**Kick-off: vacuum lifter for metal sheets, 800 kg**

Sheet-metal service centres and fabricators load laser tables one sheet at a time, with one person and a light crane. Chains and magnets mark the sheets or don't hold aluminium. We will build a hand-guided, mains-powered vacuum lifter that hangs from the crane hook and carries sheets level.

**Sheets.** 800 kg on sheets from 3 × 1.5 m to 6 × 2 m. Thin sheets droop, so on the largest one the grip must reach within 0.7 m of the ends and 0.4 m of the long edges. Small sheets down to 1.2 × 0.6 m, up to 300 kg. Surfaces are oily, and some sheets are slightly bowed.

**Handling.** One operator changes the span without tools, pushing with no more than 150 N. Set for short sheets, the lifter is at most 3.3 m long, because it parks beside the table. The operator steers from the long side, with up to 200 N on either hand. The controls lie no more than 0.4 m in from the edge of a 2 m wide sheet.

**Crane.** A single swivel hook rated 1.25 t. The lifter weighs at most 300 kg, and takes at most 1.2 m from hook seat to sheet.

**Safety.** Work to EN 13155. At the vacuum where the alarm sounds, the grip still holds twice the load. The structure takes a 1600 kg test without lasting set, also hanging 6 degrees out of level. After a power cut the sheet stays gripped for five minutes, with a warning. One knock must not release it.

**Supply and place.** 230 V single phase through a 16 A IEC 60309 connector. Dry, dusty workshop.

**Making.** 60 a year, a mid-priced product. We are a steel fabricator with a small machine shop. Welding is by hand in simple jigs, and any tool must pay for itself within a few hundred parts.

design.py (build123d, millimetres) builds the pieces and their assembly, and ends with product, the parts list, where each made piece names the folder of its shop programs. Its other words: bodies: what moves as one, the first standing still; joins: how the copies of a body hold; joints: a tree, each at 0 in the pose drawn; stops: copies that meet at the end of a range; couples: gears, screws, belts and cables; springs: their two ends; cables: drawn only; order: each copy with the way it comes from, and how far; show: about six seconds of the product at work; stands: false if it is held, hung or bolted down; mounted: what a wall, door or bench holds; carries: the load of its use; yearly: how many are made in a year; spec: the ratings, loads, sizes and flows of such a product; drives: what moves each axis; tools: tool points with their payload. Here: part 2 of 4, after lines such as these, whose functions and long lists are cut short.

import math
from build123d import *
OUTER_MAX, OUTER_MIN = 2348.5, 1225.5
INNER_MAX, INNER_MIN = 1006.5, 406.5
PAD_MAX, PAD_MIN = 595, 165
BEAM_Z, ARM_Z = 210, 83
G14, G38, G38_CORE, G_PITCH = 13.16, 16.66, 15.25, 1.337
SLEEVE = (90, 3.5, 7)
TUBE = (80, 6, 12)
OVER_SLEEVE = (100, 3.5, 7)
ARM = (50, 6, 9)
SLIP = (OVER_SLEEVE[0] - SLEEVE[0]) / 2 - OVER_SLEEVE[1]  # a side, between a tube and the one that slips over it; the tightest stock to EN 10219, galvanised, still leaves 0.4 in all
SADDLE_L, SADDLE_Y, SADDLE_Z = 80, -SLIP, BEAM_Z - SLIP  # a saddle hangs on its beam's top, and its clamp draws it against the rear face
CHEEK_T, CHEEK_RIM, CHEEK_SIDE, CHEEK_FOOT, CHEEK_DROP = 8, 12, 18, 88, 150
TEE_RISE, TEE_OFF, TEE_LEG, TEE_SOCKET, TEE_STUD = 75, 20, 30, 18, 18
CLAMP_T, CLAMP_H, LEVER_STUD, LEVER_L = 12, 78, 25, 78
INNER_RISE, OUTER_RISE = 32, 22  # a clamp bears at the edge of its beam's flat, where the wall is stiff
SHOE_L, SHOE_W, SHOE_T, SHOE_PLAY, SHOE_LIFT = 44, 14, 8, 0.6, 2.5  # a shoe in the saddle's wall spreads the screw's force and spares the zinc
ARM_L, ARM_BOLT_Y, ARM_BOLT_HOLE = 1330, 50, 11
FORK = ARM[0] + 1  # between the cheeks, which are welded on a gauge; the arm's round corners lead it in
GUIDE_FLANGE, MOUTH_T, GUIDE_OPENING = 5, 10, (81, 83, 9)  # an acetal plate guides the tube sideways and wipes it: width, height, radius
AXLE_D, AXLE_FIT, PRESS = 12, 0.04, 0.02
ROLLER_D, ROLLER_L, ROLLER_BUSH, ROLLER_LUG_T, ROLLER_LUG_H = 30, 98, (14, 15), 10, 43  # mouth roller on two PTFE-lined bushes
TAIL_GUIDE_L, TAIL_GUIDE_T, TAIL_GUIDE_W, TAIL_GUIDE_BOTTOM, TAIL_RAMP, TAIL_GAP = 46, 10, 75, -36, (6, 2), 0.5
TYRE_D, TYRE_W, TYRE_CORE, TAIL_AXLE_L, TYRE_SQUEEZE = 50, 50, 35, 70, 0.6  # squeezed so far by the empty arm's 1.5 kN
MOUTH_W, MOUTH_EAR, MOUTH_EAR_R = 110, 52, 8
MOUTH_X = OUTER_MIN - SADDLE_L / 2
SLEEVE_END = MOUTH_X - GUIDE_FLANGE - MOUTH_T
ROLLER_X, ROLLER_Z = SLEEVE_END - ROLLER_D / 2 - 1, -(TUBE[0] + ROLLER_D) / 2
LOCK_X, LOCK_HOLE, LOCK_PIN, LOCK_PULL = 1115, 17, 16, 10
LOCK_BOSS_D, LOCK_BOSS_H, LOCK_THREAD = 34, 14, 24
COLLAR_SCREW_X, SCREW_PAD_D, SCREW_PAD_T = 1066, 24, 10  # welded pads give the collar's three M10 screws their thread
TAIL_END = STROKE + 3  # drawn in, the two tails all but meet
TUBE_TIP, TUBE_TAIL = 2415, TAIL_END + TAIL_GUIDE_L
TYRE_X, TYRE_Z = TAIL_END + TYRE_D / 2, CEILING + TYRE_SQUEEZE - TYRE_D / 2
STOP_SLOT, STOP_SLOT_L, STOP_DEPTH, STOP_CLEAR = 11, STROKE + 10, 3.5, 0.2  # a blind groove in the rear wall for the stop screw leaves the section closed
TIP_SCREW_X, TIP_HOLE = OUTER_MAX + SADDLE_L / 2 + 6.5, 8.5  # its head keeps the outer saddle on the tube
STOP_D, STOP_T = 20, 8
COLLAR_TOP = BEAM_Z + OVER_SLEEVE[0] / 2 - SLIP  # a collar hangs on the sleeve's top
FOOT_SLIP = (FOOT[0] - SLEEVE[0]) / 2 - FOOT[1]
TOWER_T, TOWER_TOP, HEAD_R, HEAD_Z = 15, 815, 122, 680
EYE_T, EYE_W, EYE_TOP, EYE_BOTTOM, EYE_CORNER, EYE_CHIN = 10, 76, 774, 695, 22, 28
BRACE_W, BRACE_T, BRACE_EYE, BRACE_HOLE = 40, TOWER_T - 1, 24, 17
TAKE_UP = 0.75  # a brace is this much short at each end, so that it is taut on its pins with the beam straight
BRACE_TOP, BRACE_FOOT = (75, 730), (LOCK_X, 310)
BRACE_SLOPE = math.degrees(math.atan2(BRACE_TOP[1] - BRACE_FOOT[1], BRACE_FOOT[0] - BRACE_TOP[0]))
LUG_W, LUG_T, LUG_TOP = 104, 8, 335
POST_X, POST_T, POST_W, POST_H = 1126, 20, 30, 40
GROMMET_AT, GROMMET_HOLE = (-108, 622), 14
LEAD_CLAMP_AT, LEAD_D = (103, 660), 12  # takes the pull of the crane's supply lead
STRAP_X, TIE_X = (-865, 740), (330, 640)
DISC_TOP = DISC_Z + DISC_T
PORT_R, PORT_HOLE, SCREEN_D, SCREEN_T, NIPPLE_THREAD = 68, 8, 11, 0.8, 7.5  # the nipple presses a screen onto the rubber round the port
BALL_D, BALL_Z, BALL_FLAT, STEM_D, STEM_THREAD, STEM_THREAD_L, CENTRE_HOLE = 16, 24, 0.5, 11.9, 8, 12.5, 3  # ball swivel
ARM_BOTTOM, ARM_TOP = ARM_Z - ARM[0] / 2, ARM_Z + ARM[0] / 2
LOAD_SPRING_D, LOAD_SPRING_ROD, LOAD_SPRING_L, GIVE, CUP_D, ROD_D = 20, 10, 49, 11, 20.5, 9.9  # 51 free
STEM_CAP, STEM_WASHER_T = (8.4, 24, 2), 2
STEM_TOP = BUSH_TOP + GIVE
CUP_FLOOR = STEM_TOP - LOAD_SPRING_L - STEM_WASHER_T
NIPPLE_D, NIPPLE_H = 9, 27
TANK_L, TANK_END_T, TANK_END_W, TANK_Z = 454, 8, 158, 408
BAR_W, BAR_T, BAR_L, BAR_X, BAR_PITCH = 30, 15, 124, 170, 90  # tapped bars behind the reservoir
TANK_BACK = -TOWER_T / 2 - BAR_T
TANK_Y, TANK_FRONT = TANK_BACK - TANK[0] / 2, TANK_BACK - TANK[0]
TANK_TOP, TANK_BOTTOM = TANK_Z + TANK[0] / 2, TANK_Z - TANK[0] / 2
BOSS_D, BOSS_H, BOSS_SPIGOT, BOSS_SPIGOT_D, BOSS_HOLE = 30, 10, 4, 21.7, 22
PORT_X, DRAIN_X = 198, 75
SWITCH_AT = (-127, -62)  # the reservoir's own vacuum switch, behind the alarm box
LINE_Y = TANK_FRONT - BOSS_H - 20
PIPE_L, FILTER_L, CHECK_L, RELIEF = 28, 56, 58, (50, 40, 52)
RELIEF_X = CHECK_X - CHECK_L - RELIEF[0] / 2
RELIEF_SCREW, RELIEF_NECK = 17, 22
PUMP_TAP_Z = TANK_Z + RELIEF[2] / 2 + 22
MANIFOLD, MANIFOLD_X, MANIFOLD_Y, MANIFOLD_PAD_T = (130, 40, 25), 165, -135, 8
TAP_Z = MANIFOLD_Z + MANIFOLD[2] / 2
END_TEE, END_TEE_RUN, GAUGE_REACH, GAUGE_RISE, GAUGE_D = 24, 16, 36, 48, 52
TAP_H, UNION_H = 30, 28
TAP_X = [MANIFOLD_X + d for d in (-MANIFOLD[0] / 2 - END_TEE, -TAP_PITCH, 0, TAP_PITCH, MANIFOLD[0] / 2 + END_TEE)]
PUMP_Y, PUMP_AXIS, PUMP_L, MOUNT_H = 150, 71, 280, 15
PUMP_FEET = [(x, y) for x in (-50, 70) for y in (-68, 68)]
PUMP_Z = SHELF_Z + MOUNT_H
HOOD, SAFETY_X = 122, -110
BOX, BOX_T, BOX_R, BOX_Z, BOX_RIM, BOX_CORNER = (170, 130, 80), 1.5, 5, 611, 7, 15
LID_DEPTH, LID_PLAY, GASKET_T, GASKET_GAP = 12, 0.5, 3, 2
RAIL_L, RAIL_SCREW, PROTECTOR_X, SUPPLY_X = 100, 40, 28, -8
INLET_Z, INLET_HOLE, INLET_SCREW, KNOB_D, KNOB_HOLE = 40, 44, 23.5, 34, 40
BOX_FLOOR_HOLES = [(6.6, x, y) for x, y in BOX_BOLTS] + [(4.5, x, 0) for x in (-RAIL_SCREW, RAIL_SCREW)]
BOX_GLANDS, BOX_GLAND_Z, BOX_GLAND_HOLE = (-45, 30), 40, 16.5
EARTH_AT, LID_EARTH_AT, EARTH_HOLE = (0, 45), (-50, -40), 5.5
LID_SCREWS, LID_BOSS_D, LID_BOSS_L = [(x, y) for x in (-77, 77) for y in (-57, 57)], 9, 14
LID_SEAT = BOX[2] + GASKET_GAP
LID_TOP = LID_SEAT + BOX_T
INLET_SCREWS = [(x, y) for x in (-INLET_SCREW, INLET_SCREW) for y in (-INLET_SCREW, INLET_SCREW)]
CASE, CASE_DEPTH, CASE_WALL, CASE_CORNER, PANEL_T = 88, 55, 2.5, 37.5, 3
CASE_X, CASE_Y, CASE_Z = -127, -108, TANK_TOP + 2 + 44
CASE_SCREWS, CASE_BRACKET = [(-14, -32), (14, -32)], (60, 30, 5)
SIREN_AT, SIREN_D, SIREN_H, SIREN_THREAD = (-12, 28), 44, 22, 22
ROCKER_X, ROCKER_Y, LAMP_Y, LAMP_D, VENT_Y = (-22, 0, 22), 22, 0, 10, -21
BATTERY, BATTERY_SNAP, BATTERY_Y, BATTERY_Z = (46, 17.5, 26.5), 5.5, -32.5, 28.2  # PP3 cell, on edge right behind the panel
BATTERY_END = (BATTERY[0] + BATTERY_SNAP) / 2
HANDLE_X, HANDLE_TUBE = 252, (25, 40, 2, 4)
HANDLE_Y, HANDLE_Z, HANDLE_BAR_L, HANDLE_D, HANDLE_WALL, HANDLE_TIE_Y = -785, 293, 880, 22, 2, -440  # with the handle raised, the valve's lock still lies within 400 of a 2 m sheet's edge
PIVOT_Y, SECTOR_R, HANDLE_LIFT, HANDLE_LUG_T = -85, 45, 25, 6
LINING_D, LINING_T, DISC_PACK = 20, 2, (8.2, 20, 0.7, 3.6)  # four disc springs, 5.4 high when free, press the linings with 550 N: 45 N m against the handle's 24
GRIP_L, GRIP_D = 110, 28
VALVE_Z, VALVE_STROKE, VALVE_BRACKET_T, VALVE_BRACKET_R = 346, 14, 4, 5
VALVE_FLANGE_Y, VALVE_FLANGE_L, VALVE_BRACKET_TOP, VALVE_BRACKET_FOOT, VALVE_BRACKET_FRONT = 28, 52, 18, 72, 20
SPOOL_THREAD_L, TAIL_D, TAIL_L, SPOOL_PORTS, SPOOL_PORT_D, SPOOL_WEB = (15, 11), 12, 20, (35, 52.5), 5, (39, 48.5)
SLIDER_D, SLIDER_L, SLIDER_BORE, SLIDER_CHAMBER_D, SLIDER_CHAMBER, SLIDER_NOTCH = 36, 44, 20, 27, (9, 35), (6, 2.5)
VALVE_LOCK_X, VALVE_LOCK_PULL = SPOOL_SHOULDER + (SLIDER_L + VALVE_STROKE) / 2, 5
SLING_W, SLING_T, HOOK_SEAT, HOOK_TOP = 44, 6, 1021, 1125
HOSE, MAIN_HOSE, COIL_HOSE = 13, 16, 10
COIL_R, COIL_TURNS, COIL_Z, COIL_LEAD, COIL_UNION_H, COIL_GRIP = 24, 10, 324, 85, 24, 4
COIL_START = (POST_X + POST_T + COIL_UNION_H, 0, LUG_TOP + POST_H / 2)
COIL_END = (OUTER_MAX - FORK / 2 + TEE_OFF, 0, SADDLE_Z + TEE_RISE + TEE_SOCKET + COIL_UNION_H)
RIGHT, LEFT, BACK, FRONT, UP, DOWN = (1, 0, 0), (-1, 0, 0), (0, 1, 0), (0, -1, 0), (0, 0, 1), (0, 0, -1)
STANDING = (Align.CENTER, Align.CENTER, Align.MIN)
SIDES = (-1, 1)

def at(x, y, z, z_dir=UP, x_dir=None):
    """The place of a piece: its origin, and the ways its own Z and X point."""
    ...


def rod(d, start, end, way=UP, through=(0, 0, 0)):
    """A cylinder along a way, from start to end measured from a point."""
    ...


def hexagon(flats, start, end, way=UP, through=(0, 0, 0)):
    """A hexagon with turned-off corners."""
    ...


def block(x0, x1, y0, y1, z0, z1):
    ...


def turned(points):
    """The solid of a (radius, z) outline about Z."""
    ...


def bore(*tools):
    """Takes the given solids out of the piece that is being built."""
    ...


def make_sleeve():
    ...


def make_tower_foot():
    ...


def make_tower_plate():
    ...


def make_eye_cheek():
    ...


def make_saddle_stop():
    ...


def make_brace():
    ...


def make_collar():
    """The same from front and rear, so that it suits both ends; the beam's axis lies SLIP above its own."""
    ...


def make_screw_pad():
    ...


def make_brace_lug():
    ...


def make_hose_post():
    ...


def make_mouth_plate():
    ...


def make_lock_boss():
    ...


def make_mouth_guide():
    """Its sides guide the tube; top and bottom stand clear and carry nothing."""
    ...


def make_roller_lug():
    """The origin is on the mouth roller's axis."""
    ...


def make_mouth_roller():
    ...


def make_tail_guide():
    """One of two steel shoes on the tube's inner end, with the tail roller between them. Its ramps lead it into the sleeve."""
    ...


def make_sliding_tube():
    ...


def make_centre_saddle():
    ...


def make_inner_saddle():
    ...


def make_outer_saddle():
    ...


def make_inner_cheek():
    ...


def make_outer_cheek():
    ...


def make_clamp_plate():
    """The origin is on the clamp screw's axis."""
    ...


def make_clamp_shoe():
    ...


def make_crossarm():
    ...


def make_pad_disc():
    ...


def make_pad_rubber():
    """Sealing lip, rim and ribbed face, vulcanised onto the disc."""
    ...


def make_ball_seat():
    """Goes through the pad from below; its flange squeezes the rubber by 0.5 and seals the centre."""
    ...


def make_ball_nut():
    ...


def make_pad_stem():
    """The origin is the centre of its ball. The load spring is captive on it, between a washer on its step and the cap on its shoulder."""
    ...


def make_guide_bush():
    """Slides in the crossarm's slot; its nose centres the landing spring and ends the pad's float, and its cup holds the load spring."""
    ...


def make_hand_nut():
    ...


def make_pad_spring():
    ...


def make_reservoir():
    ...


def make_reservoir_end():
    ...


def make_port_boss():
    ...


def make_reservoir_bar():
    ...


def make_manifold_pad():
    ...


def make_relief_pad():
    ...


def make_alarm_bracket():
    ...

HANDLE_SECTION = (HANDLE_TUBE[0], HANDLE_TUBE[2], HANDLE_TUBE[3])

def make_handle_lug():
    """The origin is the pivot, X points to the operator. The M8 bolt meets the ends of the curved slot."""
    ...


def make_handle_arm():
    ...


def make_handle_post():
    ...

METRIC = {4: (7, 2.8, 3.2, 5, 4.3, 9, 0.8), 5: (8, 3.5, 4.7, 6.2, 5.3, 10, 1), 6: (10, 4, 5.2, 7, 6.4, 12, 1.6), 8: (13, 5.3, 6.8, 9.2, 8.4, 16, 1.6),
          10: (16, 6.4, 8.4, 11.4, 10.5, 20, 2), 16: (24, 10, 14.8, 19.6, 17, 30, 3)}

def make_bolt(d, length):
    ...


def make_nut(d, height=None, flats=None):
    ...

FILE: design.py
def make_lock_nut(d):
    flats, _, metal, height = METRIC[d][:4]
    with BuildPart() as nut:
        add(hexagon(flats, 0, metal))
        with Locations((0, 0, metal)):
            Cone(0.47 * flats, 0.4 * flats, height - metal, align=STANDING)
        Hole(d / 2)
    return nut.part


def ring(inner, outer, thickness):
    with BuildPart() as part:
        Cylinder(outer / 2, thickness, align=STANDING)
        Hole(inner / 2)
    return part.part


def make_washer(d):
    return ring(*METRIC[d][4:])


def make_disc_pack():
    bore_d, outside, thickness, height = DISC_PACK
    inner, outer, pitch, land = bore_d / 2, outside / 2, height / 4, 0.5
    cone = pitch - thickness
    with BuildPart() as pack:
        add(turned([(inner, 0), (inner + land, 0), (outer, cone), (outer, 2 * pitch - cone), (inner + land, 2 * pitch), (outer, 2 * pitch + cone), (outer, height - cone), (inner + land, height), (inner, height),
                    *[p for z in (3 * pitch, pitch) for p in ((inner, z + cone), (outer - land, z), (inner, z - cone))]]))
    return pack.part


def make_load_spring():
    return ring(LOAD_SPRING_ROD + 0.4, LOAD_SPRING_D - 0.5, LOAD_SPRING_L)


ROLLER_GRIP = OVER_SLEEVE[0] + 2 * ROLLER_LUG_T


def make_roller_axle():
    """ISO 7379 shoulder screw; the origin is under its head."""
    with BuildPart() as axle:
        add([rod(18, 0, 9), rod(AXLE_D - AXLE_FIT, -ROLLER_GRIP, 0), rod(10, -ROLLER_GRIP - 16, 0)])
        bore(hexagon(6, 4, 9))
    return axle.part


def make_tail_axle():
    with BuildPart() as pin:
        Cylinder(AXLE_D / 2, TAIL_AXLE_L, align=STANDING)
        chamfer(edges().filter_by(GeomType.CIRCLE), 1.2)
    return pin.part


def make_tail_roller():
    """The guide roller's core; its two ball bearings are left out"""
    with BuildPart() as roller:
        Cylinder(TYRE_CORE / 2, TYRE_W)
        Cylinder(9, TAIL_GUIDE_W - 2 * TAIL_GUIDE_T - 1)
        Hole((AXLE_D + AXLE_FIT) / 2)
    return roller.part


def make_tail_tyre():
    with BuildPart() as tyre:
        Cylinder(TYRE_D / 2, TYRE_W)
        chamfer(edges().filter_by(GeomType.CIRCLE), 1)
        Hole(TYRE_CORE / 2)
    return tyre.part


def make_cap_screw(d, length):
    head, key = {4: (7, 3), 5: (8.5, 4), 8: (13, 6), 10: (16, 8)}[d]
    with BuildPart() as screw:
        add([rod(head, 0, d), rod(d, -length, 0)])
        bore(hexagon(key, 0.45 * d, d))
    return screw.part


def make_button_screw(length):
    with BuildPart() as screw:
        add(turned([(0, -length), (2, -length), (2, 0), (3.8, 0), (3.8, 0.4), (3.3, 1), (1.6, 2.2), (0, 2.2)]))
        bore(hexagon(2.5, 0.9, 2.2))
    return screw.part


def make_guide_screw():
    with BuildPart() as screw:
        add(turned([(0, -10), (2.5, -10), (2.5, -3.1), (5.6, 0), (0, 0)]))
        bore(hexagon(3, -1.9, 0))
    return screw.part


def make_tapping_screw():
    with BuildPart() as screw:
        add(turned([(0, -9.5), (0.3, -9.5), (1.45, -7.2), (1.45, 0), (2.75, 0), (2.75, 1.4), (1.8, 2.4), (0, 2.4)]))
        bore(block(-1.4, 1.4, -0.35, 0.35, 1.2, 2.4), block(-0.35, 0.35, -1.4, 1.4, 1.2, 2.4))
    return screw.part


def tube_cap(section, lip, depth, height=None):
    size, wall, radius = section
    inner = (size - 2 * wall + 0.06, (height or size) - 2 * wall + 0.06)
    with BuildPart() as cap:
        with BuildSketch():
            RectangleRounded(size, height or size, radius)
        extrude(amount=lip)
        chamfer(faces().sort_by(Axis.Z)[-1].edges(), lip / 2)
        with BuildSketch():
            RectangleRounded(inner[0] - 3, inner[1] - 3, radius - wall - 1)
        extrude(amount=-depth)
        with BuildSketch(*[Plane.XY.offset(-depth * k / 3) for k in (1, 2, 3)]):
            RectangleRounded(*inner, radius - wall + 0.03)
        extrude(amount=1.5)
        with BuildSketch():
            Rectangle(inner[0] - 7, inner[1] - 7)
        extrude(amount=-depth, mode=Mode.SUBTRACT)
    return cap.part


def make_grip():
    with BuildPart() as grip:
        add(rod(GRIP_D, 5 - GRIP_L, 5))
        fillet(edges().filter_by(GeomType.CIRCLE), 2)
        bore(rod(HANDLE_D - 0.8, -GRIP_L, 0))
    return grip.part


def make_clamp_lever():
    with BuildPart() as lever:
        add([rod(12, -LEVER_STUD, 0), turned([(0, 0), (10, 0), (10, 8), (13, 9), (12, 28), (9, 32), (0, 32)])])
        for x, z, size in ((6, 20, (18, 16)), (LEVER_L, 40, (13, 8))):
            with BuildSketch(Plane.YZ.offset(x)), Locations((0, z)):
                RectangleRounded(*size, 3)
        loft()
    return lever.part


# Index plungers: pin, thread, thread's length, hexagon, knob, pull, and how far the tip reaches below the seat; their springs are left out
TUBE_PLUNGER = (LOCK_PIN, LOCK_THREAD, LOCK_BOSS_H - 1, 27, 38, LOCK_PULL, LOCK_BOSS_H + (OVER_SLEEVE[0] - TUBE[0]) / 2 + TUBE[1] + 1)
VALVE_PLUNGER = (5, 10, 10, 13, 21, VALVE_LOCK_PULL, VALVE_FLANGE_Y + VALVE_BRACKET_T - SLIDER_D / 2 + SLIDER_NOTCH[1] - 0.2)


def plunger_body(pin, thread, length, flats, knob, pull, reach):
    with BuildPart() as body:
        add([rod(thread, -length, 0), hexagon(flats, 0, pull), rod(0.75 * flats, pull, 2 * pull)])
        bore(rod(pin + 0.1, -length, 1.5 * pull), rod(pin / 2 + 0.1, 0, 2 * pull))
    return body.part


def plunger_pin(pin, thread, length, flats, knob, pull, reach):
    with BuildPart() as plunger:
        add(rod(knob, 2 * pull + 0.25 * knob, 2 * pull + 0.7 * knob))
        fillet(edges().filter_by(GeomType.CIRCLE), 0.15 * knob)
        add([rod(0.7 * knob, 2 * pull, 2 * pull + 0.3 * knob), rod(pin / 2, 0, 2 * pull), rod(pin, -reach, pull / 2)])
        chamfer(edges().filter_by(GeomType.CIRCLE).sort_by(Axis.Z)[0], pin / 16)
    return plunger.part


# ---------------------------------------------------------------- bought: fittings and valves


def make_pad_nipple():
    with BuildPart() as nipple:
        add([rod(G14, -NIPPLE_THREAD, 0), hexagon(17, 0, 5), rod(NIPPLE_D, 5, NIPPLE_H)])
        Hole(6.5 / 2)
    return nipple.part


def make_inlet_screen():
    with BuildPart() as screen:
        Cylinder(SCREEN_D / 2, SCREEN_T, align=STANDING)
        with GridLocations(2, 2, 3, 3):
            Hole(1.5 / 2)
    return screen.part


def hose_clip(d, tail):
    with BuildPart() as clip:
        add([rod(d + 1.6, -4, 4), rod(7, -7, 6, BACK, (d / 2 + 3.6, 0, 0)), hexagon(6, 6, 11, BACK, (d / 2 + 3.6, 0, 0))])
        bore(rod(tail, -4, 4))
    return clip.part


def tee_body(socket):
    """Two legs with nuts for the pads' hoses; the third has such a nut too, or a G1/4 socket."""
    centre, branch = (0, 0, TEE_OFF), TEE_SOCKET if socket else TEE_LEG
    with BuildPart() as tee:
        add([rod(8, -TEE_STUD, 0), hexagon(17, 0, 6), rod(13, 6, TEE_OFF), block(-8, 8, -8, 8, TEE_OFF - 8, TEE_OFF + 8)])
        for way in (LEFT, RIGHT) if socket else (LEFT, RIGHT, BACK):
            add([rod(13, 0, TEE_LEG, way, centre), hexagon(16, TEE_LEG - 14, TEE_LEG, way, centre)])
        if socket:
            add(rod(18, 7, branch, BACK, centre))
            bore(rod(G14, branch - 9, branch, BACK, centre))
        bore(rod(8, -TEE_LEG, TEE_LEG, RIGHT, centre), rod(7.5, 0, branch, BACK, centre))
    return tee.part


def make_hose_tee():
    return tee_body(socket=False)


def make_coil_tee():
    return tee_body(socket=True)


def make_coil_union():
    with BuildPart() as union:
        add([rod(G14, -8, 0), hexagon(17, 0, 6), rod(12, 6, 12), hexagon(14, 12, COIL_UNION_H)])
        Hole(5.5 / 2)
        bore(rod(COIL_HOSE, COIL_UNION_H - COIL_GRIP, COIL_UNION_H))  # the spigot inside the cap nut is left out
    return union.part


def make_coil_hose():
    """Self-retracting spiral hose, left-hand, from the union on the collar to the one on the outer tee."""
    first, last = COIL_START[0] + COIL_LEAD, COIL_END[0] - 50
    steps = 8 * COIL_TURNS - 4
    spiral = [(first + (last - first) * k / steps, -COIL_R * math.cos(a), COIL_Z + COIL_R * math.sin(a)) for k in range(steps + 1) for a in [math.radians(45 * k - 90)]]
    with BuildPart() as hose:
        with BuildLine() as path:
            Spline(COIL_START, (COIL_START[0] + 35, 6, COIL_START[2] - 12), *spiral, (COIL_END[0] - 12, 3, COIL_END[2] + 22), COIL_END, tangents=(RIGHT, DOWN), tangent_scalars=(1, 1))
        with BuildSketch(Plane(COIL_START, z_dir=RIGHT)):
            Circle(COIL_HOSE / 2)
        sweep(path=path.line)
        add([rod(COIL_HOSE, 0, COIL_GRIP, LEFT, COIL_START), rod(COIL_HOSE, 0, COIL_GRIP, DOWN, COIL_END)])
    return hose.part


def make_hose_union():
    with BuildPart() as union:
        add([rod(G14, -8, 0), hexagon(17, 0, 6), rod(15, 6, 10), rod(18, 10, UNION_H)])
        Hole(8 / 2)
    return union.part


def make_tap_body():
    centre = (0, 0, TAP_H / 2 - 3)
    with BuildPart() as body:
        add([rod(G14, -8, 0), hexagon(20, 0, TAP_H), rod(16, 0, 13, FRONT, centre), block(0, 2, -15, -13, centre[2] - 8, centre[2] - 5)])
        bore(rod(8, -8, TAP_H), rod(G14, TAP_H - 9, TAP_H), rod(12.1, -7, 13, FRONT, centre))
    return body.part


def make_tap_lever():
    """The plug with its red lever; a quadrant in the hub meets the body's stop."""
    centre = (0, 0, TAP_H / 2 - 3)
    with BuildPart() as lever:
        add([rod(12, -6.9, 14, FRONT, centre), rod(17, 13.1, 19, FRONT, centre), block(-3, 3, -25, -19, centre[2] - 8, centre[2] + 16)])
        bore(rod(8, -8, TAP_H))
        with BuildSketch(Plane.XZ.offset(13.05)), Locations((0, centre[2])):
            Polygon((0, -4.9), (0, -10), (10, -10), (10, 2), (4.9, 2), (4.9, 0), align=None)
        extrude(amount=2.1, mode=Mode.SUBTRACT)
    return lever.part


def elbow(thread, rise, reach, outlet, body):
    """Male thread downward; the outlet points along X, with a female thread if one is given."""
    centre = (0, 0, rise)
    with BuildPart() as fitting:
        add([rod(thread, -9, 0), hexagon(body + 2, 0, 6), rod(body - 4, 6, rise), rod(body, -body / 2, reach, RIGHT, centre)])
        if not outlet:
            add(hexagon(body + 2, reach - 18, reach, RIGHT, centre))
        bore(rod(thread - 5.5, -9, rise), rod(thread - 5, -thread / 2 + 2, reach, RIGHT, centre))
        if outlet:
            bore(rod(outlet, reach - 10, reach, RIGHT, centre))
    return fitting.part


def make_end_tee():
    centre, half = (0, 0, END_TEE), MANIFOLD[2] / 2
    with BuildPart() as tee:
        add([rod(G14, -8, 0), hexagon(19, 0, 6), rod(18, 6, END_TEE + END_TEE_RUN), rod(17.5, 0, half, RIGHT, centre)])
        bore(rod(8, -8, END_TEE + END_TEE_RUN), rod(G14, END_TEE + END_TEE_RUN - 8.5, END_TEE + END_TEE_RUN), rod(7.5, 0, half, RIGHT, centre), rod(G14, half - 8.5, half, RIGHT, centre))
    return tee.part


def make_feed_tee():
    centre, half = (0, 0, END_TEE), MANIFOLD[2] / 2
    with BuildPart() as tee:
        add([rod(G38, -9, 0), hexagon(22, 0, 6), rod(17, 6, END_TEE), rod(19, -48, half, RIGHT, centre), hexagon(22, -50, -32, RIGHT, centre)])
        bore(rod(10.5, -9, END_TEE), rod(11, -50, half, RIGHT, centre), rod(G14, half - 8.5, half, RIGHT, centre))
    return tee.part


def make_gauge_elbow():
    centre, half = (0, 0, GAUGE_REACH), MANIFOLD[2] / 2
    with BuildPart() as fitting:
        add([rod(G14, -8, 0), hexagon(17, 0, 6), rod(14, 6, GAUGE_REACH), rod(18, -9, half, RIGHT, centre)])
        bore(rod(6, -8, GAUGE_REACH), rod(7, -4, half, RIGHT, centre), rod(G14, half - 9, half, RIGHT, centre))
    return fitting.part


def make_gauge():
    centre = (0, 0, GAUGE_RISE)
    with BuildPart() as gauge:
        add([rod(G14, -8, 0), hexagon(14, 0, 12), rod(10, 12, GAUGE_RISE - 20), rod(GAUGE_D - 2, -12, 16, FRONT, centre), rod(GAUGE_D, 10, 17, FRONT, centre)])
        bore(rod(GAUGE_D - 6, 14, 17, FRONT, centre), rod(3, -8, 12))
        with BuildSketch(Plane.XZ.offset(14)), Locations((0, GAUGE_RISE)), PolarLocations(19, 11, -45, 270, endpoint=True):
            Rectangle(5, 1)
        extrude(amount=-0.6, mode=Mode.SUBTRACT)
    return gauge.part


def make_gauge_needle():
    with BuildPart() as needle:
        with BuildSketch(Plane.XZ.offset(14)), Locations(Pos(0, GAUGE_RISE) * Rot(0, 0, -45)):
            Circle(3)
            Polygon((-7, -1.4), (19, -0.4), (19, 0.4), (-7, 1.4), align=None)
        extrude(amount=1.2)
    return needle.part


def vacuum_switch(thread):
    with BuildPart() as switch:
        add([rod(thread, -8, 0), hexagon(24, 0, 10), rod(23, 10, 42), rod(10, 42, 52)])
        bore(rod(4, -8, 8))
    return switch.part


def barrel(length, flats):
    """A hexagon with a male G3/8 at each end."""
    with BuildPart() as fitting:
        add([rod(G38, -9, length + 9), hexagon(flats, 0, length)])
        Hole(10 / 2)
    return fitting.part


def make_filter_head():
    with BuildPart() as head:
        add([rod(24, -FILTER_L / 2, FILTER_L / 2, RIGHT), rod(36, -18, 12), rod(39, -18, -10)])
        bore(rod(34, -18, -12), rod(10, -12, 0), rod(9.5, -4, FILTER_L, LEFT), rod(9.5, 9, FILTER_L, RIGHT), rod(6, -12, 0, UP, (13, 0, 0)))
        bore(*[rod(G38, FILTER_L / 2 - 10, FILTER_L, way) for way in (LEFT, RIGHT)])
    return head.part


def make_filter_bowl():
    with BuildPart() as bowl:
        add(rod(34, -60, -12))
        fillet(edges().filter_by(GeomType.CIRCLE).sort_by(Axis.Z)[0], 12)
        bore(turned([(0, -57), (7, -57), (14.5, -48), (14.5, -12), (0, -12)]))
    return bowl.part


def make_filter_element():
    with BuildPart() as element:
        add(rod(18, -46, -12))
        bore(rod(10, -43, -12))
    return element.part


def make_relief_valve():
    """Lets air in through its silencer beyond -80 kPa, so that the running pump stays cool."""
    width, depth, height = RELIEF
    with BuildPart() as valve:
        Box(width, depth, height)
        fillet(edges().filter_by(Axis.Y), 4)
        add(hexagon(17, height / 2, height / 2 + RELIEF_NECK, DOWN))
        bore(rod(10, -5, width, RIGHT), rod(G38, width / 2 - 10, width, RIGHT), rod(9, 0, height), rod(G14, height / 2 - 10, height), rod(G14, height / 2 + RELIEF_NECK - 9, height, DOWN))
        bore(*[rod(4.5, -depth, depth, BACK, (s * RELIEF_SCREW, 0, s * RELIEF_SCREW)) for s in SIDES])
    return valve.part


def make_safety_valve():
    """Sits on the pump's own inlet, where no tap can shut it off"""
    with BuildPart() as valve:
        add([rod(G14, -8, 0), hexagon(19, 0, 10), rod(18, 10, 38)])
        bore(rod(8, -8, 34), rod(5, -10, 10, RIGHT, (0, 0, 28)))
    return valve.part


def make_silencer():
    with BuildPart() as silencer:
        add(rod(19, 0, 42))
        fillet(edges().filter_by(GeomType.CIRCLE).sort_by(Axis.Z)[-1], 4)
        add(rod(G14, -8, 0))
        bore(rod(8, -8, 36))
    return silencer.part


def make_drain_plug():
    with BuildPart() as plug:
        add([rod(G38, -10, 0), hexagon(22, 0, 8)])
    return plug.part


def make_o_ring():
    with BuildPart() as ring:
        Torus(11.25, 1.25)
    return ring.part


def brace_band(width):
    """Goes round the brace and the hoses behind it."""
    depth = BRACE_T + HOSE + 2
    with BuildPart() as band:
        with BuildSketch(Plane.YZ), Locations(((depth - BRACE_T) / 2, 0)):
            RectangleRounded(depth + 2.4, BRACE_W + 2.4, 1.2)
            Rectangle(depth, BRACE_W, mode=Mode.SUBTRACT)
        extrude(amount=width / 2, both=True)
    return band.part


# ---------------------------------------------------------------- bought: pump and electrics

PUMP_CENTRE = (0, 0, PUMP_AXIS)


def make_pump_housing():
    """Finned vane cylinder, motor frame with its terminal box and feet, and fan cowl."""
    end = PUMP_L / 2
    with BuildPart() as housing:
        add([rod(104, -90, 100, RIGHT, PUMP_CENTRE), rod(124, 98, end, RIGHT, PUMP_CENTRE), *[rod(122, x, x + 4, RIGHT, PUMP_CENTRE) for x in range(-90, -10, 12)]])
        with BuildSketch(Plane.YZ), Locations((0, PUMP_AXIS)), PolarLocations(55, 16, 11.25):
            Rectangle(12, 3)
        extrude(amount=98)
        add([block(10, 80, -35, 35, PUMP_AXIS + 45, PUMP_AXIS + 100), rod(18, -5, 10, RIGHT, (0, 0, PUMP_AXIS + 82))])
        for x in {x for x, y in PUMP_FEET}:
            add([block(x - 12, x + 12, -80, 80, 0, 8), block(x - 12, x + 12, -30, 30, 8, 28)])
        bore(*[rod(6.6, 0, 8, UP, (x, y, 0)) for x, y in PUMP_FEET])
        bore(rod(92, 2, 86, RIGHT, PUMP_CENTRE), rod(72, -78, -28, RIGHT, (0, 0, PUMP_AXIS - 5.8)), rod(16, -30, 110, RIGHT, PUMP_CENTRE), rod(120, 102, end - 2, RIGHT, PUMP_CENTRE))
        bore(*[rod(35, x, x + 11, RIGHT, PUMP_CENTRE) for x in (-9, 86)], *[rod(10, -90, -77, RIGHT, (0, s * 27, PUMP_AXIS - 20)) for s in SIDES])
        with BuildSketch(Plane.YZ.offset(end)), Locations((0, PUMP_AXIS)), PolarLocations(36, 16):
            SlotOverall(32, 6)
        extrude(amount=-2, mode=Mode.SUBTRACT)
    return housing.part


def make_pump_hood():
    """Ribbed end cover with the inlet filter's chamber and the exhaust."""
    with BuildPart() as hood:
        with BuildSketch(Plane.YZ.offset(-90)), Locations((0, PUMP_AXIS)):
            RectangleRounded(HOOD, HOOD, 26)
        extrude(amount=90 - PUMP_L / 2)
        fillet(faces().sort_by(Axis.X)[0].edges(), 6)
        bore(*[block(-PUMP_L / 2, 2 - PUMP_L / 2, -40, 40, z, z + 4) for z in range(PUMP_AXIS + 4, PUMP_AXIS + 46, 9)])
        for side in SIDES:
            port = (0, side * 27, PUMP_AXIS - 20)
            bore(rod(44, 12 - PUMP_L / 2, -90, RIGHT, port), rod(G14, -PUMP_L, -90, RIGHT, port))
        bore(rod(G14, 27, HOOD, FRONT, (SAFETY_X, 0, PUMP_AXIS - 20)))
    return hood.part


def make_pump_stator():
    with BuildPart() as stator:
        add([rod(92, 18, 70, RIGHT, PUMP_CENTRE), rod(82, 6, 82, RIGHT, PUMP_CENTRE)])
        bore(rod(56, 0, 90, RIGHT, PUMP_CENTRE))
    return stator.part


def make_pump_bearing():
    with BuildPart() as bearing:
        add(rod(35, 0, 11, RIGHT, PUMP_CENTRE))
        bore(rod(15.04, 0, 11, RIGHT, PUMP_CENTRE))
    return bearing.part


def make_pump_rotor():
    """One shaft carries the slotted drum, the squirrel cage and the fan; the vanes are left out"""
    with BuildPart() as rotor:
        add([rod(15, -70, 130, RIGHT, PUMP_CENTRE), rod(60, -77.9, -28.1, RIGHT, PUMP_CENTRE), rod(55, 18, 70, RIGHT, PUMP_CENTRE), rod(20, 2.05, 85.95, RIGHT, PUMP_CENTRE), rod(100, 106, 109, RIGHT, PUMP_CENTRE)])
        with BuildSketch(Plane.YZ.offset(109)), Locations((0, PUMP_AXIS)), PolarLocations(28, 8):
            Rectangle(44, 2)
        extrude(amount=20)
        with BuildSketch(Plane.YZ.offset(-78)), Locations((0, PUMP_AXIS)), PolarLocations(20, 5):
            Rectangle(14, 4)
        extrude(amount=50, mode=Mode.SUBTRACT)
    return rotor.part


def make_pump_mount():
    with BuildPart() as mount:
        add([rod(20, 0, MOUNT_H), rod(6, -15, MOUNT_H + 18)])
    return mount.part


def box_opening():
    with BuildSketch() as opening:
        Rectangle(BOX[0] - 2 * BOX_RIM, BOX[1] - 2 * BOX_RIM)
        chamfer(vertices(), BOX_CORNER)
    return opening.sketch


def make_control_box():
    """Seam-welded, with a turned-in rim for the gasket and four closed M4 bosses that the lid is drawn down on."""
    width, height, depth = BOX
    with BuildPart() as box:
        with BuildSketch():
            RectangleRounded(width, height, BOX_R)
        extrude(amount=depth)
        with BuildSketch(Plane.XY.offset(BOX_T)):
            RectangleRounded(width - 2 * BOX_T, height - 2 * BOX_T, BOX_R - BOX_T)
        extrude(amount=depth - 2 * BOX_T, mode=Mode.SUBTRACT)
        with BuildSketch(Plane.XY.offset(depth)):
            add(box_opening())
        extrude(amount=-BOX_T, mode=Mode.SUBTRACT)
        add([rod(LID_BOSS_D, LID_SEAT - LID_BOSS_L, LID_SEAT, UP, (x, y, 0)) for x, y in LID_SCREWS])
        bore(*[rod(4, LID_SEAT - LID_BOSS_L + 2, LID_SEAT, UP, (x, y, 0)) for x, y in LID_SCREWS], *[rod(d, 0, BOX_T, UP, (x, y, 0)) for d, x, y in BOX_FLOOR_HOLES])
        bore(*[rod(BOX_GLAND_HOLE, 0, height, FRONT, (x, 0, BOX_GLAND_Z)) for x in BOX_GLANDS], rod(EARTH_HOLE, 0, width, RIGHT, (0, *EARTH_AT)))
        bore(rod(INLET_HOLE, 0, width, LEFT, (0, 0, INLET_Z)), *[rod(4.5, 0, width, LEFT, (0, y, INLET_Z + z)) for y, z in INLET_SCREWS])
    return box.part


def make_control_lid():
    with BuildPart() as lid:
        for grow, top, mode in ((LID_PLAY + BOX_T, LID_TOP, Mode.ADD), (LID_PLAY, LID_SEAT, Mode.SUBTRACT)):
            with BuildSketch(Plane.XY.offset(LID_TOP - LID_DEPTH)):
                RectangleRounded(BOX[0] + 2 * grow, BOX[1] + 2 * grow, BOX_R + grow)
            extrude(amount=top - LID_TOP + LID_DEPTH, mode=mode)
        holes = [(KNOB_HOLE, PROTECTOR_X, 0), (EARTH_HOLE, *LID_EARTH_AT), *[(4.5, x, y) for x, y in LID_SCREWS]]
        bore(*[rod(d, LID_SEAT, LID_TOP, UP, (x, y, 0)) for d, x, y in holes])
    return lid.part


def make_lid_gasket():
    """Foamed into the lid; the rim squeezes it by a third."""
    with BuildPart() as gasket:
        with BuildSketch(Plane.XY.offset(LID_SEAT - GASKET_T)):
            RectangleRounded(BOX[0] - 2, BOX[1] - 2, BOX_R - 1)
            add(box_opening(), mode=Mode.SUBTRACT)
            with Locations(*LID_SCREWS):
                Circle(LID_BOSS_D / 2 + 0.5, mode=Mode.SUBTRACT)
        extrude(amount=GASKET_T)
    return gasket.part


def make_knob_seal():
    """Its lip runs on the knob's skirt, and lifts off with the lid."""
    with BuildPart() as seal:
        add([rod(KNOB_HOLE, LID_SEAT, LID_TOP), rod(KNOB_HOLE + 3, LID_SEAT - 2, LID_SEAT), rod(KNOB_HOLE + 6, LID_TOP, LID_TOP + 2)])
        bore(rod(KNOB_D - 0.8, LID_SEAT - 2, LID_TOP + 2))
    return seal.part


def make_lead_clamp():
    """A P-clip; the origin is under its screw."""
    loop = (16, 0, LEAD_D / 2 + 1.5)
    with BuildPart() as clamp:
        add([block(-7, loop[0], -6, 6, 0, 2), rod(LEAD_D + 3, -6, 6, BACK, loop)])
        bore(rod(LEAD_D, -6, 6, BACK, loop), rod(6.6, 0, 2))
    return clamp.part


def make_din_rail():
    """EN 60715 top-hat rail, 35 x 7.5."""
    with BuildPart() as rail:
        with BuildSketch(Plane.YZ):
            half = [(13.5, 0), (13.5, 6.5), (17.5, 6.5), (17.5, 7.5), (12.5, 7.5), (12.5, 1)]
            Polygon(*half, *[(-y, z) for y, z in reversed(half)], align=None)
        extrude(amount=RAIL_L / 2, both=True)
        bore(*[rod(4.5, 0, 1, UP, (s * RAIL_SCREW, 0, 0)) for s in SIDES])
    return rail.part


def rail_device(width, height, terminals):
    """A module that snaps over the rail's lips, with screw terminals on its shoulders."""
    with BuildPart() as device:
        with BuildSketch(Plane.YZ):
            half = [(17.5, 7.5), (17.5, 6.5), (16.9, 6.5), (17.5, 4.5), (45, 4.5), (45, 45), (22.5, 45), (22.5, height)]
            Polygon(*half, *[(-y, z) for y, z in reversed(half)], align=None)
        extrude(amount=width / 2, both=True)
        bore(*[rod(5, 43, 45, UP, (x, s * 36, 0)) for x in terminals for s in SIDES])
    return device.part


PROTECTOR_TOP = BOX[2] - 6


def make_motor_protector():
    with BuildPart() as protector:
        add(rail_device(45, PROTECTOR_TOP, (-14, 0, 14)))
        bore(rod(8.1, PROTECTOR_TOP - 14, PROTECTOR_TOP))
        add(block(0, 3, -14, -10, PROTECTOR_TOP, PROTECTOR_TOP + 3))
    return protector.part

def make_main_knob():
    with BuildPart() as knob:
        add([rod(8, PROTECTOR_TOP - 14, PROTECTOR_TOP + 1), rod(KNOB_D, PROTECTOR_TOP + 0.1, PROTECTOR_TOP + 12), block(-4, 4, -15, 15, PROTECTOR_TOP + 12, PROTECTOR_TOP + 26)])
        with BuildSketch(Plane.XY.offset(PROTECTOR_TOP)):
            Polygon((0, -9), (0, -20), (20, -20), (20, 3), (9, 3), (9, 0), align=None)
        extrude(amount=3.2, mode=Mode.SUBTRACT)
    return knob.part


INLET_PINS = [(-8, 5), (8, 5), (0, -9)]  # live, neutral, earth


def make_mains_inlet():
    """IEC 60309 panel inlet, 16 A, 2P + E; the gasket under its flange is left out"""
    with BuildPart() as inlet:
        with BuildSketch():
            RectangleRounded(62, 62, 6)
        extrude(amount=5)
        add([rod(48, 5, 42), rod(INLET_HOLE - 1, -18, 0)])
        bore(rod(44, 8, 42), *[rod(4.5, 0, 5, UP, (x, y, 0)) for x, y in INLET_SCREWS])
        add([rod(5, -22, 36, UP, (x, y, 0)) for x, y in INLET_PINS])
    return inlet.part


def gland(thread, flats, height, cable):
    with BuildPart() as part:
        add([rod(thread, -8, 5.5), hexagon(flats, 0, 3.5), hexagon(flats, 5.5, height - 5)])
        with Locations((0, 0, height - 5)):
            Cone(flats / 2, 0.4 * flats, 5, align=STANDING)
        Hole(cable / 2)
    return part.part


def make_grommet():
    with BuildPart() as grommet:
        add([rod(GROMMET_HOLE, 0, TOWER_T), rod(GROMMET_HOLE + 2, -2, 0), rod(GROMMET_HOLE + 5, TOWER_T, TOWER_T + 2)])
        Hole(8 / 2)
    return grommet.part


def make_battery():
    """The cell with the snap on its terminals."""
    with BuildPart() as battery:
        add([block(-BATTERY_END, BATTERY_END - BATTERY_SNAP, -BATTERY[1] / 2, BATTERY[1] / 2, 0, BATTERY[2]), block(BATTERY_END - 3, BATTERY_END, -6.5, 6.5, 1, BATTERY[2] - 1)])
        add([rod(6, 0, BATTERY_END - 1, RIGHT, (0, 0, BATTERY[2] / 2 + s * 6.35)) for s in SIDES])
    return battery.part


def make_rocker():
    with BuildPart() as rocker:
        add([block(-10.5, 10.5, -7.5, 7.5, 0, 2), block(-9.5, 9.5, -6.35, 6.35, -11, 0), *[block(x - 0.4, x + 0.4, -2.4, 2.4, -17.1, -11) for x in (-3.5, 3.5)]])
        with BuildSketch(Plane.XZ):
            Polygon((-8.3, 2), (8.3, 2), (8.3, 5), (0, 3), (-8.3, 3), align=None)
            for side in SIDES:  # barbs behind the panel
                Polygon(*[(side * 9.5, -PANEL_T), (side * 9.5, -8), (side * 10.3, -PANEL_T)][::side], align=None)
        extrude(amount=5, both=True)
    return rocker.part


def make_lamp():
    with BuildPart() as lamp:
        add(rod(LAMP_D + 3, 0, 6))
        fillet(edges().filter_by(GeomType.CIRCLE).sort_by(Axis.Z)[-1], 4)
        add([rod(LAMP_D, -12, 0), *[block(x - 0.3, x + 0.3, -1.4, 1.4, -17, -12) for x in (-2.5, 0, 2.5)]])
        add(turned([(0, -PANEL_T), (0, -8), (LAMP_D / 2, -8), (LAMP_D / 2 + 0.7, -PANEL_T)]))  # barb behind the panel
    return lamp.part


def make_siren():
    with BuildPart() as siren:
        add(rod(SIREN_D, 0, SIREN_H))
        fillet(edges().filter_by(GeomType.CIRCLE).sort_by(Axis.Z)[-1], 4)
        add(rod(SIREN_THREAD, -7, 0))
        bore(rod(12, SIREN_H - 6, SIREN_H))
    return siren.part


# ---------------------------------------------------------------- bought: sling and hook


def make_sling():
    half = TOWER_T / 2 + EYE_T
    with BuildPart() as sling:
        for grow, mode in ((SLING_T, Mode.ADD), (0, Mode.SUBTRACT)):
            with BuildSketch(Plane.YZ), Locations((0, (EYE_TOP + HOOK_SEAT) / 2)):
                RectangleRounded(2 * (half + 1 + grow), HOOK_SEAT - EYE_TOP + 2 * grow, 3 + grow)
            extrude(amount=SLING_W / 2, both=True, mode=mode)
        fillet(faces().filter_by(Axis.X).edges(), 0.4 * SLING_T)
    return sling.part


def make_hook():
    """The crane's swivel hook with its safety latch; the origin is where the sling bears."""
    top = HOOK_TOP - HOOK_SEAT
    with BuildPart() as hook:
        with BuildSketch(Plane.XZ):
            Polygon((-37, -14), (31, -14), (31, 30), (25, 30), (25, 0), (-25, 0), (-25, 26), (6, 64), (13, 64), (13, 82), (-3, 82), (-37, 34), align=None)
            fillet([v for v in vertices() if v.Y < -1], 13)
            fillet([v for v in vertices() if v.X < -20 and v.Y > 20], 25)
            Polygon((26, 28), (29, 28), (13, 70), (10, 70), align=None)
        extrude(amount=12, both=True)
        add([rod(16, 80, top - 8, UP, (5, 0, 0)), hexagon(36, top - 12, top, UP, (5, 0, 0))])
    return hook.part


# ---------------------------------------------------------------- places; copies count from left to right, front before rear

BEAM = Pos(0, 0, BEAM_Z)
ENDS = [BEAM * Rot(0, 180, 0), BEAM]  # the left end is the right one turned over, so that its front stays in front
TURNS = [Rot(0, 0, 180), Rot(0, 0, 0)]
ARM_X = (-OUTER_MAX, -INNER_MAX, 0, INNER_MAX, OUTER_MAX)
CHEEK_OUT = FORK / 2 + CHEEK_T
PADS = [Pos(x, side * PAD_MAX, 0) * Rot(0, 0, 180 * (x > 0)) for x in ARM_X for side in SIDES]
CLAMPED = [(-OUTER_MAX, TUBE, OUTER_RISE, DOWN), (-INNER_MAX, SLEEVE, INNER_RISE, DOWN), (INNER_MAX, SLEEVE, INNER_RISE, DOWN),
           (OUTER_MAX, TUBE, OUTER_RISE, Vector(RIGHT).rotate(Axis.Y, 25))]  # saddle, what it grips, the screw's rise, where its lever points
SHOES = [at(x, -beam[0] / 2, SADDLE_Z + rise, FRONT) for x, beam, rise, _ in CLAMPED]
LEVERS = [at(x, -beam[0] / 2 - SHOE_T - LEVER_STUD, SADDLE_Z + rise, FRONT, way) for x, beam, rise, way in CLAMPED]
OUTER_TEE = at(OUTER_MAX - FORK / 2, 0, SADDLE_Z + TEE_RISE, RIGHT)
INNER_TEE = at(INNER_MAX - CHEEK_OUT, 0, SADDLE_Z + TEE_RISE, LEFT, FRONT)
TEES = [TURNS[0] * OUTER_TEE, TURNS[0] * INNER_TEE, at(CHEEK_OUT, 0, SADDLE_Z + TEE_RISE, RIGHT), INNER_TEE, OUTER_TEE]
TEE_NAMES = ["Coil tee-1", "Hose tee-1", "Hose tee-2", "Hose tee-3", "Coil tee-2"]
ROLLERS = [BEAM * at(side * ROLLER_X, 0, ROLLER_Z, FRONT) for side in SIDES]
TYRES = [BEAM * at(side * TYRE_X, 0, TYRE_Z, FRONT) for side in SIDES]
COLLAR_SCREWS = [(COLLAR_SCREW_X, side) for side in SIDES]
PLUNGERS = [end * at(LOCK_X, -OVER_SLEEVE[0] / 2 - LOCK_BOSS_H, 0, FRONT) for end in ENDS]
BRACE_WAYS = [Vector(side, 0, 0).rotate(Axis.Y, side * BRACE_SLOPE) for side in SIDES]
BRACE_BOLTS = [tuple(Vector(side * x, TOWER_T / 2 + t, z) + way * drawn * TAKE_UP / 2) for side, way in zip(SIDES, BRACE_WAYS) for (x, z), t, drawn in ((BRACE_TOP, EYE_T, 1), (BRACE_FOOT, LUG_T, -1))]
ARM_BOLTS = [(x, side * ARM_BOLT_Y) for x in ARM_X for side in SIDES]
TANK_BOLTS = [(s * BAR_X, TANK_Z + t * BAR_PITCH / 2) for s in SIDES for t in SIDES]
HANDLE_OUT = HANDLE_TUBE[0] / 2 + HANDLE_LUG_T
SECTORS = [at(s * HANDLE_X, PIVOT_Y - SECTOR_R, BEAM_Z, (s, 0, 0)) for s in SIDES]
SECTOR_OUT = HANDLE_OUT + LINING_T + METRIC[8][6]
TAPS = [*[at(x, MANIFOLD_Y, TAP_Z) for x in TAP_X], at(RELIEF_X - 14, LINE_Y, PUMP_TAP_Z, LEFT, UP)]
VALVE = at(0, HANDLE_Y, VALVE_Z, RIGHT)
VALVE_LOCK = at(VALVE_LOCK_X, HANDLE_Y + VALVE_FLANGE_Y + VALVE_BRACKET_T, VALVE_Z, BACK)
PUMP = Pos(0, PUMP_Y, PUMP_Z)
PUMP_PORTS = [PUMP * at(-PUMP_L / 2, side * 27, PUMP_AXIS - 20, LEFT) for side in SIDES]  # inlet, exhaust
UNIONS = [*[tap * Pos(0, 0, TAP_H) for tap in TAPS], PUMP_PORTS[0], *[turn * at(POST_X, 0, COIL_START[2], LEFT) for turn in TURNS]]
CONTROL = at(0, TOWER_T / 2, BOX_Z, BACK, LEFT)
INLET = at(-BOX[0] / 2, 0, INLET_Z, LEFT)  # on the box
EARTH_STUDS = [CONTROL * at(BOX[0] / 2, *EARTH_AT, RIGHT), CONTROL * at(*LID_EARTH_AT, LID_TOP)]  # box, lid
ALARM = at(CASE_X, CASE_Y, CASE_Z, FRONT)
SIREN = ALARM * at(-CASE / 2, *SIREN_AT, LEFT)
PANEL_Z = CASE_DEPTH + PANEL_T


def brace_z(x):
    return BRACE_TOP[1] - (abs(x) - BRACE_TOP[0]) * math.tan(math.radians(BRACE_SLOPE))


def on_brace(x):
    return Pos(x, 0, brace_z(x)) * Rot(0, math.copysign(BRACE_SLOPE, x), 0)


if __name__ == "__main__":
    foot, eye_cheek, saddle_stop, brace, collar, lug = make_tower_foot(), make_eye_cheek(), make_saddle_stop(), make_brace(), make_collar(), make_brace_lug()
    hose_post, mouth_plate, lock_boss, mouth_guide, tail_guide, tube = make_hose_post(), make_mouth_plate(), make_lock_boss(), make_mouth_guide(), make_tail_guide(), make_sliding_tube()
    inner_saddle, outer_saddle, inner_cheek, outer_cheek = make_inner_saddle(), make_outer_saddle(), make_inner_cheek(), make_outer_cheek()
    clamp_plate, shoe, lever, crossarm, tee, coil, coil_union = make_clamp_plate(), make_clamp_shoe(), make_clamp_lever(), make_crossarm(), make_hose_tee(), make_coil_hose(), make_coil_union()
    disc, rubber, seat, ball_nut, stem, bush = make_pad_disc(), make_pad_rubber(), make_ball_seat(), make_ball_nut(), make_pad_stem(), make_guide_bush()
    hand_nut, spring, nipple, screen = make_hand_nut(), make_pad_spring(), make_pad_nipple(), make_inlet_screen()
    tank_end, port_boss, tank_bar, tap_body, tap_lever, union = make_reservoir_end(), make_port_boss(), make_reservoir_bar(), make_tap_body(), make_tap_lever(), make_hose_union()
    handle_lug, handle_arm, handle_post, grip, o_ring = make_handle_lug(), make_handle_arm(), make_handle_post(), make_grip(), make_o_ring()
    silencer, bearing, mount, rocker = make_silencer(), make_pump_bearing(), make_pump_mount(), make_rocker()
    plunger, pin = plunger_body(*TUBE_PLUNGER), plunger_pin(*TUBE_PLUNGER)
    tube_plug, arm_plug, post_plug = tube_cap(TUBE, 4, 12), tube_cap(ARM, 4, 14), tube_cap(HANDLE_SECTION, 3, 9, HANDLE_TUBE[1])
    pad_clip, valve_clip, strap, tie = hose_clip(HOSE, NIPPLE_D), hose_clip(MAIN_HOSE, TAIL_D), brace_band(24), brace_band(5)
    gland_16, gland_12, gland_nut_16, gland_nut_12 = gland(16, 19, 25, 7), gland(12, 15, 22, 5), make_nut(16, 5, 22), make_nut(12, 4, 15)
    bolt = {size: make_bolt(*size) for size in ((16, 60), (10, 80), (10, 50), (10, 35), (10, 25), (8, 60), (6, 25), (6, 12), (5, 16))}
    cap_screw = {size: make_cap_screw(*size) for size in ((10, 30), (8, 16), (5, 30), (4, 45))}
    button = {length: make_button_screw(length) for length in (8, 12, 30)}
    washer, lock_nut, earth_nut = {d: make_washer(d) for d in (8, 10, 16)}, {d: make_lock_nut(d) for d in (4, 6, 8, 10, 16)}, make_nut(5)
    guide_screw, tapping, valve_nut, thin_nut, screw_pad = make_guide_screw(), make_tapping_screw(), make_nut(16, 8), make_nut(10, 5), make_screw_pad()
    roller_lug, roller, roller_bush, roller_axle = make_roller_lug(), make_mouth_roller(), ring(AXLE_D, *ROLLER_BUSH), make_roller_axle()
    tail_roller, tyre, tail_axle, coil_tee = make_tail_roller(), make_tail_tyre(), make_tail_axle(), make_coil_tee()
    load_spring, stem_cap, lining, disc_pack = make_load_spring(), ring(*STEM_CAP), ring(METRIC[8][4], LINING_D, LINING_T), make_disc_pack()

    assembly = Compound(children=[
        BEAM * make_sleeve(),  # Sleeve-1
        *[Pos(0, 0, FOOT_SLIP) * end * foot for end in ENDS],  # Tower foot
        at(0, TOWER_T / 2, 0, FRONT) * make_tower_plate(),  # Tower plate-1
        *[turn * at(0, TOWER_T / 2, 0, BACK, LEFT) * eye_cheek for turn in TURNS],  # Eye cheek
        *[end * at(INNER_MIN - (SADDLE_L + STOP_D) / 2, -SLEEVE[0] / 2, 0, FRONT) * saddle_stop for end in ENDS],  # Saddle stop
        *[at(s * HANDLE_X + d, PIVOT_Y, BEAM_Z, LEFT, FRONT) * handle_lug for s in SIDES for d in (-HANDLE_TUBE[0] / 2, HANDLE_OUT)],  # Handle lug
        *[at(s * BRACE_TOP[0], BRACE_T / 2, BRACE_TOP[1], FRONT, way) * brace for s, way in zip(SIDES, BRACE_WAYS)],  # Brace
        *[at(x, -y, z, FRONT) * bolt[16, 60] for x, y, z in BRACE_BOLTS],  # Brace bolt
        *[at(x, y, z, BACK) * washer[16] for x, y, z in BRACE_BOLTS],  # Brace washer
        *[at(x, y + 3, z, BACK) * lock_nut[16] for x, y, z in BRACE_BOLTS],  # Brace nut
        *[on_brace(x) * strap for x in STRAP_X],  # Hose strap
        *[on_brace(s * x) * tie for s in SIDES for x in TIE_X],  # Cable tie
        make_sling(),  # Sling-1
        Pos(0, 0, HOOK_SEAT) * make_hook(),  # Crane hook-1

        *[Pos(0, 0, BEAM_Z - SLIP) * turn * collar for turn in TURNS],  # Collar
        *[at(s * LOCK_X, y, COLLAR_TOP, FRONT) * lug for s in SIDES for y in (-TOWER_T / 2, TOWER_T / 2 + LUG_T)],  # Brace lug
        *[turn * at(POST_X, 0, COIL_START[2], RIGHT) * hose_post for turn in TURNS],  # Hose post
        *[end * at(SLEEVE_END, 0, 0, RIGHT) * mouth_plate for end in ENDS],  # Mouth plate
        *[end * at(LOCK_X, -OVER_SLEEVE[0] / 2, 0, FRONT) * lock_boss for end in ENDS],  # Lock boss
        *[end * at(x, s * OVER_SLEEVE[0] / 2, 0, (0, s, 0)) * screw_pad for end in ENDS for x, s in (*COLLAR_SCREWS, (LOCK_X, 1))],  # Screw pad
        *[end * at(x, s * (SLEEVE[0] / 2 + 25), 0, (0, s, 0)) * bolt[10, 25] for end in ENDS for x, s in COLLAR_SCREWS],  # Collar screw
        *[end * at(x, s * (OVER_SLEEVE[0] / 2 + SCREW_PAD_T), 0, (0, s, 0)) * thin_nut for end in ENDS for x, s in COLLAR_SCREWS],  # Collar nut
        *[place * Pos(0, 0, z) * roller_lug for place in ROLLERS for z in (OVER_SLEEVE[0] / 2, -ROLLER_GRIP / 2)],  # Roller lug
        *[place * Pos(0, 0, -ROLLER_L / 2) * roller for place in ROLLERS],  # Mouth roller
        *[place * Pos(0, 0, z) * roller_bush for place in ROLLERS for z in (ROLLER_L / 2 - ROLLER_BUSH[1], -ROLLER_L / 2)],  # Roller bush
        *[place * Pos(0, 0, ROLLER_GRIP / 2) * roller_axle for place in ROLLERS],  # Roller axle
        *[place * at(0, 0, -ROLLER_GRIP / 2, DOWN) * washer[10] for place in ROLLERS],  # Roller washer
        *[place * at(0, 0, -ROLLER_GRIP / 2 - 2, DOWN) * lock_nut[10] for place in ROLLERS],  # Roller nut
        *[end * at(SLEEVE_END + MOUTH_T, 0, 0, RIGHT) * mouth_guide for end in ENDS],  # Mouth guide
        *[end * at(MOUTH_X, s * MOUTH_EAR, t * MOUTH_EAR, RIGHT) * guide_screw for end in ENDS for s in SIDES for t in SIDES],  # Guide screw
        *[end * at(LOCK_X, TUBE[0] / 2 - STOP_DEPTH + STOP_CLEAR + 30, 0, BACK) * cap_screw[10, 30] for end in ENDS],  # Stop screw
        *[end * at(LOCK_X, OVER_SLEEVE[0] / 2 + SCREW_PAD_T, 0, BACK) * thin_nut for end in ENDS],  # Stop nut
        *[place * plunger for place in PLUNGERS],  # Lock plunger
        *[place * pin for place in PLUNGERS],  # Lock pin
        *[end * tube for end in ENDS],  # Sliding tube
        *[BEAM * turn * at(TAIL_END, y, 0, FRONT) * tail_guide for turn in TURNS for y in (TAIL_GUIDE_T - TAIL_GUIDE_W / 2, TAIL_GUIDE_W / 2)],  # Tail guide
        *[place * Pos(0, 0, -TAIL_AXLE_L / 2) * tail_axle for place in TYRES],  # Tail axle
        *[place * tail_roller for place in TYRES],  # Tail roller
        *[place * tyre for place in TYRES],  # Tail tyre
        *[end * at(TUBE_TIP, 0, 0, RIGHT) * tube_plug for end in ENDS],  # Tube cap
        *[end * at(TIP_SCREW_X, TUBE[0] / 2, 0, BACK) * cap_screw[8, 16] for end in ENDS],  # Tip screw
        *[end * at(TIP_SCREW_X, TUBE[0] / 2 - TUBE[1], 0, FRONT) * lock_nut[8] for end in ENDS],  # Tip nut
        *[turn * place * coil_union for turn in TURNS for place in (at(POST_X + POST_T, 0, COIL_START[2], RIGHT), at(COIL_END[0], 0, COIL_END[2] - COIL_UNION_H))],  # Coil union
        *[turn * coil for turn in TURNS],  # Coil hose

        Pos(0, SADDLE_Y, SADDLE_Z) * make_centre_saddle(),  # Centre saddle-1
        *[Pos(x, SADDLE_Y, SADDLE_Z) * inner_saddle for x in ARM_X[1::2]],  # Inner saddle
        *[Pos(x, SADDLE_Y, SADDLE_Z) * outer_saddle for x in ARM_X[::4]],  # Outer saddle
        *[at(x + d, 0, SADDLE_Z, RIGHT) * inner_cheek for x in ARM_X[1:4] for d in (-CHEEK_OUT, FORK / 2)],  # Inner cheek
        *[at(x + d, 0, SADDLE_Z, RIGHT) * outer_cheek for x in ARM_X[::4] for d in (-CHEEK_OUT, FORK / 2)],  # Outer cheek
        *[place * Pos(0, 0, SHOE_T + SHOE_LIFT) * clamp_plate for place in SHOES],  # Clamp plate
        *[place * shoe for place in SHOES],  # Clamp shoe
        *[place * lever for place in LEVERS],  # Clamp lever
        *[place * tee for place in TEES[1:4]],  # Hose tee
        *[place * coil_tee for place in TEES[::4]],  # Coil tee
        *[place * at(0, 0, -CHEEK_T, DOWN) * lock_nut[8] for place in TEES],  # Tee nut
        *[at(x, 0, ARM_Z, UP, BACK) * crossarm for x in ARM_X],  # Crossarm
        *[at(x, s * ARM_L / 2, ARM_Z, (0, s, 0)) * arm_plug for x in ARM_X for s in SIDES],  # Arm cap
        *[at(x - CHEEK_OUT, y, ARM_Z, LEFT) * bolt[10, 80] for x, y in ARM_BOLTS],  # Arm bolt
        *[at(x + CHEEK_OUT, y, ARM_Z, RIGHT) * lock_nut[10] for x, y in ARM_BOLTS],  # Arm nut

        *[pad * disc for pad in PADS],  # Pad disc
        *[pad * rubber for pad in PADS],  # Pad rubber
        *[pad * seat for pad in PADS],  # Ball seat
        *[pad * Pos(0, 0, DISC_TOP) * ball_nut for pad in PADS],  # Ball nut
        *[pad * Pos(PORT_R, 0, DISC_TOP - NIPPLE_THREAD - SCREEN_T) * screen for pad in PADS],  # Inlet screen
        *[pad * Pos(PORT_R, 0, DISC_TOP) * nipple for pad in PADS],  # Pad nipple
        *[pad * Pos(PORT_R, 0, DISC_TOP + 17) * pad_clip for pad in PADS],  # Pad hose clip
        *[pad * Pos(0, 0, BALL_Z) * stem for pad in PADS],  # Pad stem
        *[pad * Pos(0, 0, DISC_TOP) * spring for pad in PADS],  # Pad spring
        *[pad * Pos(0, 0, ARM_BOTTOM) * bush for pad in PADS],  # Guide bush
        *[pad * Pos(0, 0, ARM_TOP) * hand_nut for pad in PADS],  # Hand nut
        *[pad * Pos(0, 0, CUP_FLOOR) * washer[10] for pad in PADS],  # Stem washer
        *[pad * Pos(0, 0, STEM_TOP - LOAD_SPRING_L) * load_spring for pad in PADS],  # Load spring
        *[pad * Pos(0, 0, STEM_TOP) * stem_cap for pad in PADS],  # Stem cap
        *[pad * Pos(0, 0, STEM_TOP + STEM_CAP[2]) * lock_nut[8] for pad in PADS],  # Stem nut

        Pos(0, TANK_Y, TANK_Z) * make_reservoir(),  # Reservoir-1
        *[at(s * TANK_L / 2, TANK_Y, TANK_Z, (s, 0, 0)) * tank_end for s in SIDES],  # Reservoir end
        *[at(s * PORT_X, TANK_FRONT, TANK_Z, FRONT) * port_boss for s in SIDES],  # Port boss
        at(DRAIN_X, TANK_Y, TANK_BOTTOM, DOWN) * port_boss,  # Port boss-3
        at(*SWITCH_AT, TANK_TOP) * port_boss,  # Port boss-4
        at(*SWITCH_AT, TANK_TOP + BOSS_H) * vacuum_switch(G38),  # Reservoir switch-1
        *[at(s * BAR_X, TANK_BACK, TANK_Z, BACK) * tank_bar for s in SIDES],  # Reservoir bar
        at(MANIFOLD_X, MANIFOLD_Y, TANK_TOP) * make_manifold_pad(),  # Manifold pad-1
        at(RELIEF_X, TANK_FRONT, TANK_Z, FRONT) * make_relief_pad(),  # Relief pad-1
        at(CASE_X, CASE_Y + CASE_BRACKET[2], TANK_TOP + CASE_BRACKET[1] / 2, FRONT) * make_alarm_bracket(),  # Alarm bracket-1
        at(DRAIN_X, TANK_Y, TANK_BOTTOM - BOSS_H, DOWN) * make_drain_plug(),  # Drain plug-1
        at(-PORT_X, TANK_FRONT - BOSS_H, TANK_Z, FRONT, DOWN) * elbow(G38, 20, 52, None, 20),  # Hose elbow-1
